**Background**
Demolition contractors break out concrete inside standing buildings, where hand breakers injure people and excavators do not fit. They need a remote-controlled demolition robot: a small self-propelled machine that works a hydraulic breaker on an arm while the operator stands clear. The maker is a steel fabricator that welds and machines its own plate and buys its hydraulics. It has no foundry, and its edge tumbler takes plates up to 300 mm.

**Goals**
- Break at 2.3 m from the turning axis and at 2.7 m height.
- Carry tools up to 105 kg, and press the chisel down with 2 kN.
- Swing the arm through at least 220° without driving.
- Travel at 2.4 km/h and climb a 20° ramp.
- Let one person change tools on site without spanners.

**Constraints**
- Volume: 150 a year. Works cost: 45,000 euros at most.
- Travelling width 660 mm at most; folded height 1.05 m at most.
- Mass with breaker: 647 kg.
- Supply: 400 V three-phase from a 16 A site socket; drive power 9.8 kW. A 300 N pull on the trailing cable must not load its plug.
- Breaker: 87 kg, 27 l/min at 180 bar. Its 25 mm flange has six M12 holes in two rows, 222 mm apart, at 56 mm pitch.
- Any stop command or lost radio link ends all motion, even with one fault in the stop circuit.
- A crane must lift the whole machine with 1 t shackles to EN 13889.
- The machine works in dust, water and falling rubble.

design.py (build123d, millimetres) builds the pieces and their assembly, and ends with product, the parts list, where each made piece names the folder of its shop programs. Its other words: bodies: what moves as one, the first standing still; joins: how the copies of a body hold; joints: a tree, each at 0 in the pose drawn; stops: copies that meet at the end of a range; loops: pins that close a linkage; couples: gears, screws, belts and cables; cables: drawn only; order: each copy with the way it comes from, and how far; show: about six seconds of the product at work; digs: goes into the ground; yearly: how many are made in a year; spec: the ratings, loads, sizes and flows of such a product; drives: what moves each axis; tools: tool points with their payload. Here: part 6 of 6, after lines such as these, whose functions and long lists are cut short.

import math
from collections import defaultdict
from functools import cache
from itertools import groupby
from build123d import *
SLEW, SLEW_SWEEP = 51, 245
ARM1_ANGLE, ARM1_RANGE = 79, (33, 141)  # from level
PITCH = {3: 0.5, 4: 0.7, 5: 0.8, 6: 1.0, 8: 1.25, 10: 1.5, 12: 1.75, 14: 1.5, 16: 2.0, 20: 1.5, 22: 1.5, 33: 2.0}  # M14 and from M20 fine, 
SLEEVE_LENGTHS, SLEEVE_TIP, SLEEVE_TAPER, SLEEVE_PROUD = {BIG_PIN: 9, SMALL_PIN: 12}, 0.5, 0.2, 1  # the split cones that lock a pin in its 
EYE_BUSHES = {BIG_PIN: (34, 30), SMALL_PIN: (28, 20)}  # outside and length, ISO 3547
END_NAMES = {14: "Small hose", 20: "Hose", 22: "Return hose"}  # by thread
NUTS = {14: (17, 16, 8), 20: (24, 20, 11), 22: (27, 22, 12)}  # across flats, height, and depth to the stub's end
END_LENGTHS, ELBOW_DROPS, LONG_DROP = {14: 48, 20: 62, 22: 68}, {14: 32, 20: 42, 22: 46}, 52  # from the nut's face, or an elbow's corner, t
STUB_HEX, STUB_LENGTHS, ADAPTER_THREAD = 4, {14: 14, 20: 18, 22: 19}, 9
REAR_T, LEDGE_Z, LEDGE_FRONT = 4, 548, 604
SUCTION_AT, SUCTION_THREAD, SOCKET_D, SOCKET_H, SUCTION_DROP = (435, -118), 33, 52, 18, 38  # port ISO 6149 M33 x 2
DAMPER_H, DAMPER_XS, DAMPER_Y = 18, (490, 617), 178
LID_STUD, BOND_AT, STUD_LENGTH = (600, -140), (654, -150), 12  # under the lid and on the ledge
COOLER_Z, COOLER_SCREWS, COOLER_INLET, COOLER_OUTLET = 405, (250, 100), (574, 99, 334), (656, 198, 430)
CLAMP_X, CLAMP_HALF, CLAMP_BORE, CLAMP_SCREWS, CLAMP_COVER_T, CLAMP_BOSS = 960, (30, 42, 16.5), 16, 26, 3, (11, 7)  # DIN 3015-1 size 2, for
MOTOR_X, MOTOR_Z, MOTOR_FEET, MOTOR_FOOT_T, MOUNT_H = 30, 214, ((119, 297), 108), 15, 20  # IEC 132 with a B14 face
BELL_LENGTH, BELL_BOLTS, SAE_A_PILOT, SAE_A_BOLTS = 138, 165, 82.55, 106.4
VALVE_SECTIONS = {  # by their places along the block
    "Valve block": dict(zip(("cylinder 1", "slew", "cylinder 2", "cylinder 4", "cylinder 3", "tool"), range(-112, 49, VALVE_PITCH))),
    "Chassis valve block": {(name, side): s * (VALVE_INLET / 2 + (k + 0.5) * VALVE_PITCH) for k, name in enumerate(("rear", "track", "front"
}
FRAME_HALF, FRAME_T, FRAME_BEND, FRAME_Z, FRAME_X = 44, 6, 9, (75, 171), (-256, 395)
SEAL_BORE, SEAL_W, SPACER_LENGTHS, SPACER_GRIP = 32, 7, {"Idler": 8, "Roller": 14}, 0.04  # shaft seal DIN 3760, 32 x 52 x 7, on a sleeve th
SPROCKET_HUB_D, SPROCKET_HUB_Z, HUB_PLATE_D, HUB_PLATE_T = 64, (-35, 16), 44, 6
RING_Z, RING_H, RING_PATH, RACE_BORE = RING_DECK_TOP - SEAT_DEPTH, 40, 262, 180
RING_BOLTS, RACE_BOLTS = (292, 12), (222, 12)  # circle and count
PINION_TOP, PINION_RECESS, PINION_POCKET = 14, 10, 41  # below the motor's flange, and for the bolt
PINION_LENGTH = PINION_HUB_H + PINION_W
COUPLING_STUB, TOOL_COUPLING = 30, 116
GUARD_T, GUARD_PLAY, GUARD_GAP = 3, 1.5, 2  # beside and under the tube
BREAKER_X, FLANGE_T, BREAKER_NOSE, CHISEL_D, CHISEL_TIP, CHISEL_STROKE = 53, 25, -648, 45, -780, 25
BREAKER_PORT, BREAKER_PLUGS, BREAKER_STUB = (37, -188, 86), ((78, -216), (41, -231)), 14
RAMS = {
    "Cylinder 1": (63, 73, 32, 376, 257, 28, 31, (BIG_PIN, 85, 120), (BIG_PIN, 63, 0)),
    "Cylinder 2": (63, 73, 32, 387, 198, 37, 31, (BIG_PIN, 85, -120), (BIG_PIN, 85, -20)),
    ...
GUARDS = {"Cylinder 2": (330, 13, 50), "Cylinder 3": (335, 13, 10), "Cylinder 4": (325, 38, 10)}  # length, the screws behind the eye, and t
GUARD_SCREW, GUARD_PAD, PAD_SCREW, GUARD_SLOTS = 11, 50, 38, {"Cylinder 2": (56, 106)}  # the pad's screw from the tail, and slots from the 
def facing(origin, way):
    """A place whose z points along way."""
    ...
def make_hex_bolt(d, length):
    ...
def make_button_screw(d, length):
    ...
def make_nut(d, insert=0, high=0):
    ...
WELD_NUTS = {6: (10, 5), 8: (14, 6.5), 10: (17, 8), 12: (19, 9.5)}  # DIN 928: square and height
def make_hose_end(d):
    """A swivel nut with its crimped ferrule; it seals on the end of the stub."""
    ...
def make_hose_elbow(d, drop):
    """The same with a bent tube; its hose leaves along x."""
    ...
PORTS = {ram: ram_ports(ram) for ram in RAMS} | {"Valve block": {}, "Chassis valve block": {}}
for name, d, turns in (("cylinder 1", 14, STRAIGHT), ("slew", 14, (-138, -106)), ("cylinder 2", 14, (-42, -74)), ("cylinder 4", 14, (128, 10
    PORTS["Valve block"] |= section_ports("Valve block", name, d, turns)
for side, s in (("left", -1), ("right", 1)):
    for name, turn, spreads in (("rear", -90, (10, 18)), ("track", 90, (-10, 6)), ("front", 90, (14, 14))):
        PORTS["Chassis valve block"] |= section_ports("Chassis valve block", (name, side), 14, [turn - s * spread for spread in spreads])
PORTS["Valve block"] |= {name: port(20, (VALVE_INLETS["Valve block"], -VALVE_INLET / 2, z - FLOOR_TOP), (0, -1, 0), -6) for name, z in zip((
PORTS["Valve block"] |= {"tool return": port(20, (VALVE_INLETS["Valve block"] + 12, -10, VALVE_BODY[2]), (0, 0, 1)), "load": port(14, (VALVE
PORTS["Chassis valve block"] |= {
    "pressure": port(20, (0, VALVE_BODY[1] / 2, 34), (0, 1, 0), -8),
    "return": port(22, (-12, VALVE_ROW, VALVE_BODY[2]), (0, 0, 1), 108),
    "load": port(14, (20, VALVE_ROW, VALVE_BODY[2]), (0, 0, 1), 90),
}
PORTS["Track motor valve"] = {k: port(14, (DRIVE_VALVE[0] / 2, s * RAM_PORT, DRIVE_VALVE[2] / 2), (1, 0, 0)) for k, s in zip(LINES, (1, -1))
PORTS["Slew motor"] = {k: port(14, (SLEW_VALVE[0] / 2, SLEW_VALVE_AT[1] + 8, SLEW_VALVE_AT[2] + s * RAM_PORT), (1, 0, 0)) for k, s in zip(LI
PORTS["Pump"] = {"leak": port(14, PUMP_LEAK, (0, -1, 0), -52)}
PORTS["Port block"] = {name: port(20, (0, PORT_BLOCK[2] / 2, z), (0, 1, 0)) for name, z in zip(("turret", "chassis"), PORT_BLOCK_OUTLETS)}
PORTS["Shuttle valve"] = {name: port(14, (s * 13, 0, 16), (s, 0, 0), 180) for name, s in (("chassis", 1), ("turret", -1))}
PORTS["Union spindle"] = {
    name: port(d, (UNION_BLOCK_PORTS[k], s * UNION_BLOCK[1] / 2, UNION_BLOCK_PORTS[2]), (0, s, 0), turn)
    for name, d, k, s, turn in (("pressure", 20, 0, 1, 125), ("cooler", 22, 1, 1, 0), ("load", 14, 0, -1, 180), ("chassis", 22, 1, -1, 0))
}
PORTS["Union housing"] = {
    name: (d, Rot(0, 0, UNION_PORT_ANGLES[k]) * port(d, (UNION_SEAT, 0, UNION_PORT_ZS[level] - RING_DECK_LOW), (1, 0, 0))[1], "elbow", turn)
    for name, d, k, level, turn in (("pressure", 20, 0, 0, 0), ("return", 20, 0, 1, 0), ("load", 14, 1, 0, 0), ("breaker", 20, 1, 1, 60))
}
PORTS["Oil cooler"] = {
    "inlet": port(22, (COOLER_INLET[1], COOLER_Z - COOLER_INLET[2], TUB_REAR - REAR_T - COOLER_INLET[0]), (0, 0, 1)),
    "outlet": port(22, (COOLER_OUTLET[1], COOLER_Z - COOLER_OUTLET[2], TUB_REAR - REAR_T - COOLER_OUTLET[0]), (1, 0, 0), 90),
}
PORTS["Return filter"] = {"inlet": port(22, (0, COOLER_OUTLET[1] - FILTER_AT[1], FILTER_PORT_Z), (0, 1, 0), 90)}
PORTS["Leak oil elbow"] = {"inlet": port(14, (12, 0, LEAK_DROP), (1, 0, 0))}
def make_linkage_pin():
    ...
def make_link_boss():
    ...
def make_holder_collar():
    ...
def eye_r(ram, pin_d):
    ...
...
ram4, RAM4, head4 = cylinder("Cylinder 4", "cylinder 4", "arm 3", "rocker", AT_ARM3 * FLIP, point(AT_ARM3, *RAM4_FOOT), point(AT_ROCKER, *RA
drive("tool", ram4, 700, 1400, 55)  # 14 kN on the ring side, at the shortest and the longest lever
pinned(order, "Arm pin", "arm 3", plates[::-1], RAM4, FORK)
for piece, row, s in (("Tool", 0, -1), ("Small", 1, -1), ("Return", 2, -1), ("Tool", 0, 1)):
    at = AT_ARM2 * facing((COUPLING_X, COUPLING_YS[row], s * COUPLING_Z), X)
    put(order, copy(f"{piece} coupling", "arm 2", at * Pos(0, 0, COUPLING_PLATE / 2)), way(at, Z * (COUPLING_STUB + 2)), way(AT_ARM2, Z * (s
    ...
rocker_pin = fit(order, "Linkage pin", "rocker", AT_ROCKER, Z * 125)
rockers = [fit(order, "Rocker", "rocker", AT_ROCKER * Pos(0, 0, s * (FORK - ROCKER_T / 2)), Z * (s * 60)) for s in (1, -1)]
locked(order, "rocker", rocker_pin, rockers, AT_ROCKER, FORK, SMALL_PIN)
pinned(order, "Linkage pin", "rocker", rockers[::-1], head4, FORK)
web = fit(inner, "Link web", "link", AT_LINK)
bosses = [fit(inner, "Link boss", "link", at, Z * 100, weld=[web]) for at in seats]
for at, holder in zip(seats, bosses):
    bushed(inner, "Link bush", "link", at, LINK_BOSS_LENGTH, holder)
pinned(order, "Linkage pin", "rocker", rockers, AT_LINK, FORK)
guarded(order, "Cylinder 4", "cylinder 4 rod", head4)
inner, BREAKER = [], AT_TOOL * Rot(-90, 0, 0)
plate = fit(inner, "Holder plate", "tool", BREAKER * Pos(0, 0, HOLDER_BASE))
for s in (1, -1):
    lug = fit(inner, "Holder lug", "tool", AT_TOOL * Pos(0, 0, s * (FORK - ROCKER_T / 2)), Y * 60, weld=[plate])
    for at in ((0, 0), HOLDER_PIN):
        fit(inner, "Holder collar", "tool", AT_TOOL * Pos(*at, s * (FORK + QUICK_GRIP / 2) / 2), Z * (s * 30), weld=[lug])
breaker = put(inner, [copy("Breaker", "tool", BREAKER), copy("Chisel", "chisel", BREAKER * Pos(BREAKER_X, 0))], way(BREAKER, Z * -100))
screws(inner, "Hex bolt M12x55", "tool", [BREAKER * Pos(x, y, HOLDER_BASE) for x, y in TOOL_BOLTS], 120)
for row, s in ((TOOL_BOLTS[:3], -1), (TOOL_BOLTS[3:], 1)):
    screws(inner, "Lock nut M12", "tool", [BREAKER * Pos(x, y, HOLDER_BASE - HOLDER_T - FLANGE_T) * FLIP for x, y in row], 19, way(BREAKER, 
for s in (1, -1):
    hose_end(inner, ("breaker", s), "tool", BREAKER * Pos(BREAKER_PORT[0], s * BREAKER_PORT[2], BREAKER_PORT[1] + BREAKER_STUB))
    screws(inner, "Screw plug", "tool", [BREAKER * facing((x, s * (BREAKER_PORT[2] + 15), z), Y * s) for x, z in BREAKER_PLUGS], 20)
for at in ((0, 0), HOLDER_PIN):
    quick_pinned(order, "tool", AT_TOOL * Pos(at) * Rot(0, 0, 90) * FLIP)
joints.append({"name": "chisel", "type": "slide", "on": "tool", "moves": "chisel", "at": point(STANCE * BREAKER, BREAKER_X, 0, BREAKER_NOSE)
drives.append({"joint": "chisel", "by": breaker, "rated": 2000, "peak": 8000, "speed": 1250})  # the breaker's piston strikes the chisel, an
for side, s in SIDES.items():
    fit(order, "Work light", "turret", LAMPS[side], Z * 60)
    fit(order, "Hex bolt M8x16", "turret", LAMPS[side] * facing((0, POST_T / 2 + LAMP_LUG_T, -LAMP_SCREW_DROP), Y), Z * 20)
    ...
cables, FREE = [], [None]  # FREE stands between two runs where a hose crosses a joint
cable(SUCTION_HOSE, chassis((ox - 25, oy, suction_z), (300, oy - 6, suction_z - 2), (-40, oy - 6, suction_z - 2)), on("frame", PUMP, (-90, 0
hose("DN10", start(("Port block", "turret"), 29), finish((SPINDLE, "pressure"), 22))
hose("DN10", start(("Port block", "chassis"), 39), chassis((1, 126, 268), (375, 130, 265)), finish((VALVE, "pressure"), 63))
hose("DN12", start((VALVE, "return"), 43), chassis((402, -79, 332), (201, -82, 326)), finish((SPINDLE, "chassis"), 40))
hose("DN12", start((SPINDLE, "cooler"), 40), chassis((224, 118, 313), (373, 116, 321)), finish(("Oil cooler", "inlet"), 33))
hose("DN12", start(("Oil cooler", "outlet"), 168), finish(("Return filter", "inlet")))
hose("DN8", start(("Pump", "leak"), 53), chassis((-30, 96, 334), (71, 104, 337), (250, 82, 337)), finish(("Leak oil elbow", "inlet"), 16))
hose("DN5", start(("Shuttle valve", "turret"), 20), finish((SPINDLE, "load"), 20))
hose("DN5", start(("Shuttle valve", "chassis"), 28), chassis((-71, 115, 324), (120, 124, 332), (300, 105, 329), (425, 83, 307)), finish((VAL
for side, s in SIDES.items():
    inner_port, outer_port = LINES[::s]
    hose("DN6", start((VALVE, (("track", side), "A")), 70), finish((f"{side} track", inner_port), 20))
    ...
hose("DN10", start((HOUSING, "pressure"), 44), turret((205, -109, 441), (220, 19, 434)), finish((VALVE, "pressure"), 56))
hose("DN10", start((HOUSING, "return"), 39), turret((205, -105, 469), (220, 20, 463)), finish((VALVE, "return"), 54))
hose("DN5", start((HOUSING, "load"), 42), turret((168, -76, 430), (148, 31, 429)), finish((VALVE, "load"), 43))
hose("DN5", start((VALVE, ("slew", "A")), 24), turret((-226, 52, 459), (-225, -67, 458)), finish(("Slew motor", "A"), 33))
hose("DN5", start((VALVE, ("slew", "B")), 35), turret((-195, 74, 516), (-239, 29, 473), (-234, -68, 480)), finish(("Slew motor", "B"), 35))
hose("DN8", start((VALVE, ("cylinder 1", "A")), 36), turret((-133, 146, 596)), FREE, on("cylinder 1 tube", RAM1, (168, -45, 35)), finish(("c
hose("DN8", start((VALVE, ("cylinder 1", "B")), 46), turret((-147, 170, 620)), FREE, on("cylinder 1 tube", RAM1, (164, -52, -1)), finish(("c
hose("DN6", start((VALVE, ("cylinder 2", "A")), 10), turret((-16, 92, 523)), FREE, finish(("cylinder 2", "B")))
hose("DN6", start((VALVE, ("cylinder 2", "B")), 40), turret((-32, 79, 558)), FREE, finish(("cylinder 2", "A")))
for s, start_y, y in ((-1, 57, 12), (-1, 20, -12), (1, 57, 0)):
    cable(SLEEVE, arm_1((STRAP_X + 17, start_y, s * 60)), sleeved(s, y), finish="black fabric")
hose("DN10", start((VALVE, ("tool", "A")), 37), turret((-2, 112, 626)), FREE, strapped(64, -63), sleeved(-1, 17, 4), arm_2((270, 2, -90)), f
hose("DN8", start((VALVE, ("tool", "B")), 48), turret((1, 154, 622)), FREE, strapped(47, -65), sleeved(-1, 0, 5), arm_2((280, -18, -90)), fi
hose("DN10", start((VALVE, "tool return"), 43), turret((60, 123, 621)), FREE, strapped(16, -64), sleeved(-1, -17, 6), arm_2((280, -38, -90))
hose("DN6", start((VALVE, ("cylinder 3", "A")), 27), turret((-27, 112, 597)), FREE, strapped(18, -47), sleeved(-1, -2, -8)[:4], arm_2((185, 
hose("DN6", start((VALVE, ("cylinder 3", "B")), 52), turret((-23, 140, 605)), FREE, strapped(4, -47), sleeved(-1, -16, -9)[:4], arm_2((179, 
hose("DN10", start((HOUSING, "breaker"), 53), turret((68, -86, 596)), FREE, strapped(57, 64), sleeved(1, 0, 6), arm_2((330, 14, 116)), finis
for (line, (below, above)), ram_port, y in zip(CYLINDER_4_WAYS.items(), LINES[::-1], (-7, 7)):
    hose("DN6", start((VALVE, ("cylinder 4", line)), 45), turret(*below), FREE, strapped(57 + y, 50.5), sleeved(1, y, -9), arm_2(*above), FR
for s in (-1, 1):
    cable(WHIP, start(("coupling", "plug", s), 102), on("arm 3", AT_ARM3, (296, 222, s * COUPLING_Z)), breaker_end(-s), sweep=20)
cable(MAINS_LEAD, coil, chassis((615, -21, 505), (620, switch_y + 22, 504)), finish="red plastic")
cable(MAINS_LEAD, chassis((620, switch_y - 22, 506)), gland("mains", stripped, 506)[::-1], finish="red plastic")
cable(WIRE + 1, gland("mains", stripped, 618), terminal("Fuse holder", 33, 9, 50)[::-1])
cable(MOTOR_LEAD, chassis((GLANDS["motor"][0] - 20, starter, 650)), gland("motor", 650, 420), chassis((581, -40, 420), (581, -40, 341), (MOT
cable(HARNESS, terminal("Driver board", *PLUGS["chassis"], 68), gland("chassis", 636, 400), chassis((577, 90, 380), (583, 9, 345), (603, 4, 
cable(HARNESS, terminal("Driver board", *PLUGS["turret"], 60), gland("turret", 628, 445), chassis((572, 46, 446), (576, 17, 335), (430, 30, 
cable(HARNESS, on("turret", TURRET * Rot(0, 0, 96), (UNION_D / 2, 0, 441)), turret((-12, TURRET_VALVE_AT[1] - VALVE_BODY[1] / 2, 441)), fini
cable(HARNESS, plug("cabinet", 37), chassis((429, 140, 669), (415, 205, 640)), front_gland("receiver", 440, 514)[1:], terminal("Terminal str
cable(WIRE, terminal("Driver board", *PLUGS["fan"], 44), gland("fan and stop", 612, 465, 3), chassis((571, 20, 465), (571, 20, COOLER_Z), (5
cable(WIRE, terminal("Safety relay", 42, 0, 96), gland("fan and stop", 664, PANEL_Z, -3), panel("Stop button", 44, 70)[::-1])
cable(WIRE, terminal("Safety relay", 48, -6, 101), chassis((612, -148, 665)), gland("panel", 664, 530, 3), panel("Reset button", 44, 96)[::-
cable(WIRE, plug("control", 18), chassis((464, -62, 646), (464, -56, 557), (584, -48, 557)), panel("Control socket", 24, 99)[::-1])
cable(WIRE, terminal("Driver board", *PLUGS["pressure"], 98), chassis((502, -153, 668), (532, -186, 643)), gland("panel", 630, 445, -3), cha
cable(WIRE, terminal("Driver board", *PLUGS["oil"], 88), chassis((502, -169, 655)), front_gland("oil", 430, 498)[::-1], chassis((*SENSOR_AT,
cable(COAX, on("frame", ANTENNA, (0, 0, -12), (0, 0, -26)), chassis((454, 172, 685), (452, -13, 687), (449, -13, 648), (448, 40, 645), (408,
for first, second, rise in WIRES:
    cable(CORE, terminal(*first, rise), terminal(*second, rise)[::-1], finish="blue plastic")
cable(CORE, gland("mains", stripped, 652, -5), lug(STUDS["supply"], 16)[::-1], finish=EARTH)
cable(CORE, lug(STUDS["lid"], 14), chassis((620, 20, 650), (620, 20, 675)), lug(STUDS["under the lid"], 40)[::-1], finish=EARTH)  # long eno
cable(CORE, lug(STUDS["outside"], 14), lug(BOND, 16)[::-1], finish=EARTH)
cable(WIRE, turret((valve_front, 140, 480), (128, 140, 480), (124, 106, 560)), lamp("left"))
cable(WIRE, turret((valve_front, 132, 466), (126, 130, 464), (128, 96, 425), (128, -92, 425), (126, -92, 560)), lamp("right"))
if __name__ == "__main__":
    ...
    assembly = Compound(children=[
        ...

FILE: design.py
        *[at * make_guard_slide() for at in places["Guard slide"]],  # Guard slide
        *[at * make_barrel("Cylinder 3") for at in places["Cylinder 3 tube"]],  # Cylinder 3 tube
        *[at * make_rod("Cylinder 3") for at in places["Cylinder 3 rod"]],  # Cylinder 3 rod

        *[at * make_arm_3_side_right() for at in places["Arm 3 side right"]],  # Arm 3 side right
        *[at * make_arm_3_top() for at in places["Arm 3 top"]],  # Arm 3 top
        *[at * make_arm_3_bottom() for at in places["Arm 3 bottom"]],  # Arm 3 bottom
        *[at * make_arm_3_side_left() for at in places["Arm 3 side left"]],  # Arm 3 side left
        *[at * make_link_boss() for at in places["Link boss"]],  # Link boss
        *[at * make_cylinder_3_guard() for at in places["Cylinder 3 guard"]],  # Cylinder 3 guard
        *[at * make_barrel("Cylinder 4") for at in places["Cylinder 4 tube"]],  # Cylinder 4 tube
        *[at * make_rod("Cylinder 4") for at in places["Cylinder 4 rod"]],  # Cylinder 4 rod
        *[at * make_quick_coupling(36, TOOL_COUPLING, True) for at in places["Tool coupling"]],  # Tool coupling
        *[at * make_nut(20, high=10) for at in places["Thin nut M20x1.5"]],  # Thin nut M20x1.5
        *[at * make_hose_end(20) for at in places["Hose end"]],  # Hose end
        *[at * make_hose_elbow(20, ELBOW_DROPS[20]) for at in places["Hose elbow"]],  # Hose elbow
        *[at * make_hose_end(14) for at in places["Small hose end"]],  # Small hose end
        *[at * make_hose_elbow(14, ELBOW_DROPS[14]) for at in places["Small hose elbow"]],  # Small hose elbow
        *[at * make_hose_elbow(14, LONG_DROP) for at in places["Small hose long elbow"]],  # Small hose long elbow
        *[at * make_hose_end(22) for at in places["Return hose end"]],  # Return hose end
        *[at * make_hose_elbow(22, ELBOW_DROPS[22]) for at in places["Return hose elbow"]],  # Return hose elbow
        *[at * make_quick_coupling(28, 70) for at in places["Small coupling"]],  # Small coupling
        *[at * make_quick_coupling(38, 100) for at in places["Return coupling"]],  # Return coupling
        *[at * make_rocker() for at in places["Rocker"]],  # Rocker
        *[at * make_linkage_pin() for at in places["Linkage pin"]],  # Linkage pin
        *[at * make_link_web() for at in places["Link web"]],  # Link web
        *[at * make_cylinder_4_guard() for at in places["Cylinder 4 guard"]],  # Cylinder 4 guard
        *[at * make_holder_plate() for at in places["Holder plate"]],  # Holder plate
        *[at * make_holder_lug() for at in places["Holder lug"]],  # Holder lug
        *[at * make_holder_collar() for at in places["Holder collar"]],  # Holder collar
        *[at * make_breaker() for at in places["Breaker"]],  # Breaker
        *[at * make_chisel() for at in places["Chisel"]],  # Chisel
        *[at * make_hex_bolt(12, 55) for at in places["Hex bolt M12x55"]],  # Hex bolt M12x55
        *[at * make_nut(12, 3.6) for at in places["Lock nut M12"]],  # Lock nut M12
        *[at * make_work_light() for at in places["Work light"]],  # Work light
        *[at * make_turret_cover_left() for at in places["Turret cover left"]],  # Turret cover left
        *[at * make_lamp_grille_left() for at in places["Lamp grille left"]],  # Lamp grille left
        *[at * make_button_screw(5, 12) for at in places["Button screw M5x12"]],  # Button screw M5x12
        *[at * make_nut(5, 1.5) for at in places["Lock nut M5"]],  # Lock nut M5
        *[at * make_hex_bolt(8, 12) for at in places["Hex bolt M8x12"]],  # Hex bolt M8x12
        *[at * make_turret_cover_right() for at in places["Turret cover right"]],  # Turret cover right
        *[at * make_lamp_grille_right() for at in places["Lamp grille right"]],  # Lamp grille right
    ])

# ================================================================ the product
YELLOW, GREY, BLACK, BRIGHT = "#f2ae00 paint", "#3b4248 paint", "#17181a paint", "zinc steel"
PLATE, SHEET, DEEP_DRAW = "structural steel S355", "mild steel S235", "steel DC01"
pieces = {}


def made(material, finish, *names):
    pieces.update({name: {"folder": name.lower().replace(" ", "_"), "material": material, "finish": finish} for name in names})


def bought(name, sold_as, finish=BRIGHT, grams=None, threads=(), ports=None, **more):
    threads = [*threads, *(stub_thread(d, seat) for d, seat, *_ in PORTS.get(ports, {}).values())]
    pieces[name] = {"bought": sold_as, "finish": finish, **({"grams": grams} if grams else {}), **({"threads": list(threads)} if threads else {}), **more}


def thread(d, at, depth, male=False, pitch=None):
    """A thread from a place down its z."""
    return {"male": male, "d": d, "pitch": pitch or PITCH[d], "from": point(at, 0, 0), "to": point(at, 0, 0, -depth)}


def stub_thread(d, seat):
    return thread(d, seat * Pos(0, 0, STUB_LENGTHS[d]), STUB_LENGTHS[d] - STUB_HEX, True)


made(PLATE, GREY, "Chassis side", "Valve shelf", "Ring deck", "Deck beam", "Tank bar", "Track stub", "Bulkhead", "Yoke arm", "Yoke bar", "Rear hood post", "Front hood post", "Lifting eye")
made(PLATE, GREY, "Outrigger web", "Outrigger lug", "Leg boss", "Outrigger face", "Turret floor", "Turret cheek", "Front post", "Side post", "Rear post", "Lamp post")
made(PLATE, GREY, "Outrigger diaphragm", "Slew stop", "Slew motor seat", "Eye pad", "Track frame", "Frame tie")
made(SHEET, GREY, "Tray rail", "Valve hatch", "Housing corner", "Union arm")
made(SHEET, GREY, "Chassis nose", "Belly tray", "Valance", "Housing front", "Housing side left", "Housing side right", "Outrigger roof")
made(SHEET, GREY, "Idler cover left", "Idler cover right", "Track cover left", "Track cover right", "Tank floor", "Tank wall", "Tank lid", "Tank socket", "Drain pad")
made(SHEET, BLACK, "Lead bracket", "Lead post", "Lead arm", "Cylinder 2 guard", "Cylinder 3 guard", "Cylinder 4 guard")
made(SHEET, YELLOW, "Hose strap")
made(PLATE, YELLOW, "Arm 1 side left", "Arm 1 side right", "Arm 1 front", "Arm 1 back", "Arm boss")
made(PLATE, YELLOW, "Arm 2 side left", "Arm 2 side right", "Arm 2 top", "Arm 2 bottom", "Arm 2 cheek", "Nose boss")
made(PLATE, YELLOW, "Arm 3 side left", "Arm 3 side right", "Arm 3 top", "Arm 3 bottom", "Link boss", "Link web", "Rocker", "Leg", "Leg block", "Leg collar", "Foot")
made(PLATE, BLACK, "Holder plate", "Holder lug", "Holder collar", "Sprocket", "Sprocket hub", "Lashing bridge", "Coupling bracket left", "Coupling bracket right")
made(PLATE, BRIGHT, "Hub plate")
made(DEEP_DRAW, YELLOW, "Hood", "Turret cover left", "Turret cover right")
made(DEEP_DRAW, GREY, "Deck cover left", "Deck cover right", "Turret skirt left", "Turret skirt right")
made(DEEP_DRAW, "light grey paint", "Cabinet", "Cabinet end", "Cabinet rim", "Cabinet lid")
made("steel C45", BLACK, "Idler", "Roller")
made("steel C45", "steel", "Axle")
made("alloy steel 42CrMo4", "steel", "Arm pin", "Short arm pin", "Linkage pin", "Leg pin", "Anchor pin", "Leg cylinder pin", "Quick pin", "Slew pinion")
made("phosphor bronze", "bronze", "Arm bush", "Link bush")
made("PA12", "#2a2d31 plastic", "Lamp grille left", "Lamp grille right")
made("FR4", "green plastic", "Driver board")
made(PLATE, GREY, "Rear lifting eye", "Chassis tail", "Housing rear")  # the last two carry the rear bracket when a crane lifts the machine

STANDARDS = {"Hex bolt": "ISO4017", "Cap screw": "ISO4762", "Button screw": "ISO7380", "Nut": "ISO4032", "Thin nut": "ISO4035", "Lock nut": "ISO7040", "Washer": "ISO7089", "Clinch nut": "CLINCH"}
for name in places:
    kind, _, size = name.rpartition(" ")
    if kind in STANDARDS:
        bought(name, f"{STANDARDS[kind]} {size}")
    elif kind == "Key":
        bought(name, f"parallel key DIN 6885 A {size}", "steel", material="steel")
for d, (_, high) in WELD_NUTS.items():
    bought(f"Weld nut M{d}", f"square weld nut DIN 928 M{d}", "steel", threads=[thread(d, FLIP, high)], material="steel")
bought("Standoff", "STANDOFF M3x12")
bought("Lid stop", "STANDOFF M5x6")
bought("Earth stud", "weld stud ISO 13918 M6 x 12, coppered", "copper", threads=[thread(6, FLIP, STUD_LENGTH, True)], material="steel")
bought("Toothed washer", "serrated lock washer DIN 6798 A, 6.4 x 11 x 0.7", material="steel")
bought("Cable lug", "ring terminal DIN 46234 for M6, tinned", material="copper")
bought("Slot nut", "flat T-slot nut M12 for a slot of 14", "blackened steel", threads=[thread(12, Pos(0, 0, 8), 7 + FRAME_T)], material="steel")
bought("Shaft seal", "radial shaft seal DIN 3760 AS, 32 x 52 x 7, NBR", "black rubber", material="rubber NBR")
bought("Strap spacer", "spacer sleeve 8.4 x 12 x 34", material="steel")
bought("Guard pad", "self-adhesive wear strip, PA6, 25 x 1.8", "black plastic", material="PA6")
bought("Guard slide", "domed slide button PA6, 18 x 6, with insert M5", "black plastic", 3, [thread(5, FLIP, 5.6)])
for d, (outside, length) in EYE_BUSHES.items():
    bought(f"Eye bush {d}", f"wrapped bronze bush with grease pockets ISO 3547, {d} x {outside} x {length}", "bronze", material="phosphor bronze")
    bought(f"Pin sleeve {d}", f"split taper sleeve for expanding pins, {d} x {SLEEVE_LENGTHS[d]}", material="steel")
bought("Foot washer", "thick washer DIN 6340, 8.4 x 23 x 4", material="steel")
bought("Shim washer", "washer for pins ISO 8738, 25 x 38 x 4", material="steel")
bought("Lock washer", "wedge lock washer pair DIN 25201 for M12, 13 x 19.5 x 2", material="steel")
for name, length in SPACER_LENGTHS.items():
    bought(f"{name} spacer", f"hardened and plunge-ground seal sleeve 25 x 32 x {length}, bore ground to R6", "steel", material="steel")
bought("Slot trim", "EPDM edge trim for plate 8", "black rubber", material="rubber")
bought("Diaphragm trim", "EPDM edge trim for plate 4", "black rubber", material="rubber")
bought("Lid gasket", "self-adhesive EPDM foam tape 8 x 5", "black rubber", material="foam")
bought("Pin washer", "hardened thick washer DIN 6340, 13 x 35 x 5, 350 HV", material="steel")
bought("Cover spacer", "bare steel spacer sleeve 6.4 x 14 x 11", "steel", material="steel")
bought("Grease nipple", "grease nipple DIN 71412 A M6", threads=[thread(6, WORLD, 5.5, True)], material="steel")

bought("Screw plug", "screw plug M20 x 1.5 with captive seal", threads=[thread(20, WORLD, 12, True)], material="steel")
bought("Drain plug", "screw plug ISO 6149-4 M20 x 1.5 with O-ring", threads=[thread(20, WORLD, 12, True)], material="steel")
bought("Pinion washer", "repair washer 8.4 x 40 x 3", material="steel")
bought("Linch pin", "linch pin with spring ring DIN 11023, 6 x 42", material="steel")
bought("Linch ring", "linch pin with spring ring DIN 11023, 6 x 42", material="spring steel")
bought("Bearing inner ring", "BEARING 6205", "steel")
bought("Bearing outer ring", "BEARING 6205", "steel")
for ram, (bore, tube, rod, _, stroke, _, _, foot, head) in RAMS.items():
    sold_as = f"hydraulic cylinder {bore}/{rod} x {stroke}, 180 bar, with load-holding valve"
    pad = [thread(8, facing((-GUARDS[ram][1], -tube / 2 - GUARD_GAP, s * GUARD_SCREW), -Y), 12) for s in (1, -1)] if ram in GUARDS else []
    nipples = [thread(6, eye_nipple(ram, eye), eye_r(ram, eye[0]) - EYE_BUSHES[eye[0]][0] / 2) for eye in (foot, head)]
    bought(f"{ram} tube", sold_as, "#22262b paint", material="steel", threads=nipples[:1], ports=ram)
    bought(f"{ram} rod", sold_as, "chrome", material="steel", threads=pad + nipples[1:])
bought("Rubber track", "rubber track 130 x 47 x 44 with steel cores", "black rubber", 12500, material="rubber")
TRACK_MOTOR = "orbital wheel motor 160 cm3, 180 bar, with spring-applied brake 400 Nm"
bought("Track motor", TRACK_MOTOR, BLACK, 9900, [thread(8, Rot(0, 0, turn) * DRIVE_VALVE_SEAT * at, 16) for turn in (0, 180) for at in DRIVE_VALVE_HOLES])
bought("Track motor valve", "flanged holding valve with brake release for an orbital motor, 250 bar", grams=500, ports="Track motor valve")
bought("Track motor shaft", TRACK_MOTOR, "steel", 800, [thread(12, Pos(0, 0, SPROCKET_HUB_Z[1] - 1), 20)])
SLEWING_MOTOR = "orbital motor 160 cm3, 180 bar, SAE A, on tapered roller bearings for 15 kN at 60 from the flange, with spring-applied brake 400 Nm, crossover and brake release valves"
bought("Slew motor", SLEWING_MOTOR, BLACK, 12500, ports="Slew motor")  # the pinion's teeth press with 11.7 kN at the most, 56 from the flange
bought("Slew motor shaft", SLEWING_MOTOR, "steel", 750, [thread(8, Pos(0, 0, PINION_TOP + PINION_LENGTH - PINION_RECESS - 0.5), 20)])
ROTARY_UNION = "hydraulic rotary union, 3 passages, 250 bar, 30 l/min, with slip ring 16 x 5 A"
bought("Union spindle", ROTARY_UNION, "steel", 3000, ports="Union spindle")
bought("Union housing", ROTARY_UNION, "steel", 2800, [thread(6, at, 9) for at in UNION_ARM_SEATS] + [thread(d, at, ADAPTER_THREAD + 1) for d, at, *_ in PORTS["Union housing"].values()])
for d in (14, 20):
    bought(f"Port adapter M{d}", f"stud adapter ISO 8434-1, M{d} x 1.5 at both ends, with captive seal", threads=[thread(d, WORLD, ADAPTER_THREAD, True), stub_thread(d, WORLD)], material="steel")
bought("Slew ring", "four-point slewing ring 344 x 180 x 40, module 4, 84 teeth, sealed", "steel", 8700)
bought("Slew race", "four-point slewing ring 344 x 180 x 40, module 4, 84 teeth, sealed", "steel", 7700, [thread(12, p * Pos(0, 0, RING_H), 26) for p in PolarLocations(RACE_BOLTS[0] / 2, RACE_BOLTS[1], 15)])
bought("Electric motor", "three-phase motor 400 V 9.8 kW 1450 rpm, IEC 132 B34, with thermistor", "#4a5f78 paint", 59000, [thread(10, facing((0, 0, 0), -X) * p, 20) for p in PolarLocations(BELL_BOLTS / 2, 4, 45)])
bought("Motor shaft", "three-phase motor 400 V 9.8 kW 1450 rpm, IEC 132 B34, with thermistor", "steel", 1200)
bought("Jaw coupling", "jaw coupling size 28/38 with keyed hubs 38 and 19", "aluminium", 550)
bought("Bell housing", "bell housing IEC 132 B14 to SAE A", "aluminium", 1700, [thread(10, facing((-BELL_LENGTH, s * SAE_A_BOLTS / 2, 0), -X), 20) for s in (1, -1)])
bought("Pump", "load-sensing piston pump 19 cm3, 180 bar, SAE A, with pressure sensor", BLACK, 11800, [*(thread(8, at, 20) for at in PORT_BLOCK_SEATS), thread(12, SHUTTLE_SEAT, 12, pitch=1.5)], "Pump")
bought("Pump shaft", "load-sensing piston pump 19 cm3, 180 bar, SAE A, with pressure sensor", "steel", 220)
bought("Port block", "flanged pressure port block with two outlets 12S, 250 bar", ports="Port block", material="steel")
bought("Shuttle valve", "shuttle valve for load sensing, 250 bar, outlet M12 x 1.5", grams=110, threads=[thread(12, WORLD, 10, True, 1.5)], ports="Shuttle valve")
bought("Suction elbow", "adjustable elbow ISO 6149 M33 x 2 for hose DN25, with O-ring and suction screen", grams=420, threads=[thread(SUCTION_THREAD, WORLD, 12, True)])
bought("Leak oil elbow", "adjustable elbow ISO 6149 M20 x 1.5 for hose DN8, with O-ring and stand pipe", grams=120, threads=[thread(20, WORLD, 12, True)], ports="Leak oil elbow")
for name, inlet in zip(VALVE_SECTIONS, ("at one end", "in the middle")):
    bought(name, f"proportional valve block, 6 sections, inlet {inlet}, 30 l/min, coils 24 V 8 W", "#55595e paint", 11500, ports=name)
bought("Oil cooler", "air-blast oil cooler, 30 l/min, with fan 24 V 60 W", "aluminium", 4500, [thread(8, FLIP * p, 16) for p in GridLocations(*COOLER_SCREWS, 2, 2)], "Oil cooler")
bought("Return filter", "tank-top return filter 10 um, 60 l/min", "aluminium", 900, ports="Return filter")
bought("Breather", "filler breather M20 x 1.5", "black plastic", 90, [thread(20, WORLD, 9, True)])
bought("Oil sensor", "oil level and temperature sensor 24 V, M20 x 1.5", "brass", 140, [thread(20, WORLD, 9, True)])
bought("Cable gland", "cable gland M20 x 1.5", "black plastic", 12, [thread(20, WORLD, 9, True)])
bought("Gland nut", "lock nut M20 x 1.5 for cable glands", "brass", 6, [thread(20, FLIP, 4)])
bought("Small gland", "cable gland M12 x 1.5", "black plastic", 4, [thread(12, WORLD, 9, True, 1.5)])
bought("Small gland nut", "lock nut M12 x 1.5 for cable glands", "brass", 2, [thread(12, FLIP, 3, pitch=1.5)])
for name, sold_as, finish, grams, (d, high, stud, depth) in (
    ("Motor mount", "rubber mount 40 x 20, M8 stud and socket", "black rubber", 70, (8, MOUNT_H, 8, 12)),
    ("Cabinet damper", "rubber mount 20 x 18, M6 stud and socket", "black rubber", 16, (6, DAMPER_H, 10, 10)),
):
    bought(name, sold_as, finish, grams, [thread(d, WORLD, stud, True), thread(d, Pos(0, 0, high), depth)])
bought("Contactor", "contactor 400 V 11 kW with 24 V coil, mirror contact and electronic overload relay with thermistor input, 45 wide", "grey plastic", 520)
bought("Fuse holder", "fuse holder 400 V, three poles, with slow fuses 10 x 38 aM 20 A", "grey plastic", 180)
bought("Current transducer", "current transducer 400 V 25 A to 4-20 mA, loop powered 24 V, 22.5 wide", "grey plastic", 120)
bought("Phase relay", "phase-order and phase-loss relay 400 V, 17.5 wide", "grey plastic", 80)
bought("Terminal strip", "terminal strip 24 V, nine poles of 2.5 mm2", "grey plastic", 70)
bought("Power supply", "power supply 400 V to 24 V 10 A, fused", "aluminium", 1000)
bought("Safety relay", "two-channel safety relay 24 V with monitored manual reset, two separate safety contacts 8 A", "yellow plastic", 200)
bought("Radio receiver", "radio receiver 24 V, IP65, with two self-monitored stop contacts 6 A that close on the control box's start, serial output, and plugs for antenna and cables", "black plastic", 450)
bought("Antenna", "low-profile antenna 433 MHz, IP67, stud M16, with coaxial lead 0.5 m and TNC plug", "black plastic", 80, [thread(16, WORLD, 12, True)])
bought("Control socket", "panel socket for the control cable, 24 V, five poles, M20 x 1.5, with cap", "black plastic", 40, [thread(20, WORLD, 9, True)])
bought("Reset button", "push button 22 mm, one make contact 24 V", "blue plastic", 40, [thread(22, WORLD, 14, True)])
MAIN_SWITCH = "main switch 400 V 25 A, three poles, enclosed IP65, single-hole mounting, with lockable handle"
bought("Main switch", MAIN_SWITCH, "grey plastic", 190, [thread(22, Pos(0, 0, REAR_T + 8), REAR_T + 8, True)])
bought("Switch handle", MAIN_SWITCH, "black plastic", 30, [thread(22, FLIP, 10)])
bought("Stop button", "emergency stop button 22 mm, two break contacts 24 V", "red plastic", 70, [thread(22, WORLD, 14, True)])
bought("Ring nut", "ring nut M22 x 1.5 for push buttons", "black plastic", 3, [thread(22, FLIP, 6)])
bought("Mains inlet", "appliance inlet IEC 60309, 400 V 16 A, five poles, with cord grip", "red plastic", 220, [thread(8, WORLD, 20)])
CABLE_CLAMP = "clamp DIN 3015-1 size 2 for 16 mm"
bought("Clamp half", f"{CABLE_CLAMP}, ribbed half, PA6", "black plastic", material="PA6")
bought("Clamp base", f"{CABLE_CLAMP}, weld plate", threads=[thread(6, at * Pos(0, 0, CLAMP_BOSS[1]), CLAMP_BOSS[1]) for at in clamp_screws], material="steel")
bought("Clamp cover", f"{CABLE_CLAMP}, cover plate", material="steel")
bought("Work light", "LED work light 24 V 15 W", "white plastic", 300)
for name, size, grams in (("Tool coupling", "1/2 in with its plug", 790), ("Return coupling", "1/2 in", 520), ("Small coupling", "1/4 in with dust cap", 220)):
    bought(name, f"flat-face quick coupling ISO 16028, {size}, bulkhead M20 x 1.5", grams=grams, threads=[thread(20, WORLD, COUPLING_STUB, True)] + [stub_thread(20, Pos(0, 0, TOOL_COUPLING))] * (name == "Tool coupling"))

for d, (grams, size) in {14: (45, "8L"), 20: (110, "12S"), 22: (140, "15L")}.items():
    for shape, extra in (("end", 0), ("elbow", 0.25), ("long elbow", 0.4)):
        if f"{END_NAMES[d]} {shape}" in places:
            bought(f"{END_NAMES[d]} {shape}", f"crimped hose {shape} {size}, swivel nut M{d} x 1.5", grams=round(grams * (1 + extra)), threads=[thread(d, FLIP, NUTS[d][2])])
ports = [thread(20, Pos(BREAKER_PORT[0], s * BREAKER_PORT[2], BREAKER_PORT[1] + BREAKER_STUB), BREAKER_STUB, True) for s in (1, -1)]
ports += [thread(20, facing((x, s * (BREAKER_PORT[2] + 15), z), Y * s), 16) for x, z in BREAKER_PLUGS for s in (1, -1)]
bought("Breaker", "hydraulic breaker BHB 115: percussion cylinder, 27 l/min, with moil point", "#f5bd00 paint", 83000, ports)
bought("Chisel", "hydraulic breaker BHB 115: percussion cylinder, 27 l/min, with moil point", "steel", 4000)


def hammering(turned):
    return [{"move": {"chisel": out, "motor": turned + 180 * k}, "seconds": 0.12} for k, out in enumerate((CHISEL_STROKE, 0) * 3, 1)]


product = {
    "name": "Demolition robot",
    "yearly": 150,
    "pieces": pieces,
    "bodies": dict(bodies),
    "joins": joins,
    "joints": joints,
    "loops": loops,
    "couples": couples,
    "stops": stops,
    "drives": drives,
    "tools": [{"on": "Chisel-1", "at": point(STANCE * BREAKER, BREAKER_X, 0, CHISEL_TIP), "payload_kg": 18}],
    "digs": ["Chisel-1"],
    "cables": cables,
    "order": order,
    "show": [
        {"move": {"cylinder 2": 30, "rear left outrigger": 60, "left track": 180, "right track": 180, "motor": 720}, "seconds": 0.7},
        {"move": {"arm 1": -12, "cylinder 2": 50, "arm 3": 40, "tool": 45, "rear left outrigger": 0, "left track": 360, "right track": 360, "motor": 1440}, "seconds": 0.7},
        *hammering(1440),
        {"move": {"slew": -SLEW, "arm 1": 30, "cylinder 2": 0, "arm 3": 20, "tool": 70, "motor": 3240}, "seconds": 0.8},
        {"move": {"arm 1": ARM1_RANGE[1] - ARM1_ANGLE, "cylinder 2": -106, "arm 3": 6, "tool": 85, "motor": 3960}, "seconds": 0.8},
        {"move": {"arm 1": 15, "cylinder 2": 20, "arm 3": 10, "tool": 10, "motor": 4680}, "seconds": 0.8},
        {"move": {"slew": 0, "arm 1": 0, "cylinder 2": 5, "arm 3": 0, "tool": 0, "motor": 5400}, "seconds": 0.8},
        *hammering(5400),
        {"move": {"cylinder 2": 0, "motor": 6840}, "seconds": 0.2},
    ],
    "spec": {
        "grams": 647000,
        "volts": 400,
        "watts": 9800,
        "loads": [{"on": "Chisel-1", "newtons": 2000, "way": way(BREAKER, Z), "at": point(STANCE * BREAKER, BREAKER_X, 0, CHISEL_TIP)}],  # the feed force, estimated
    },
}
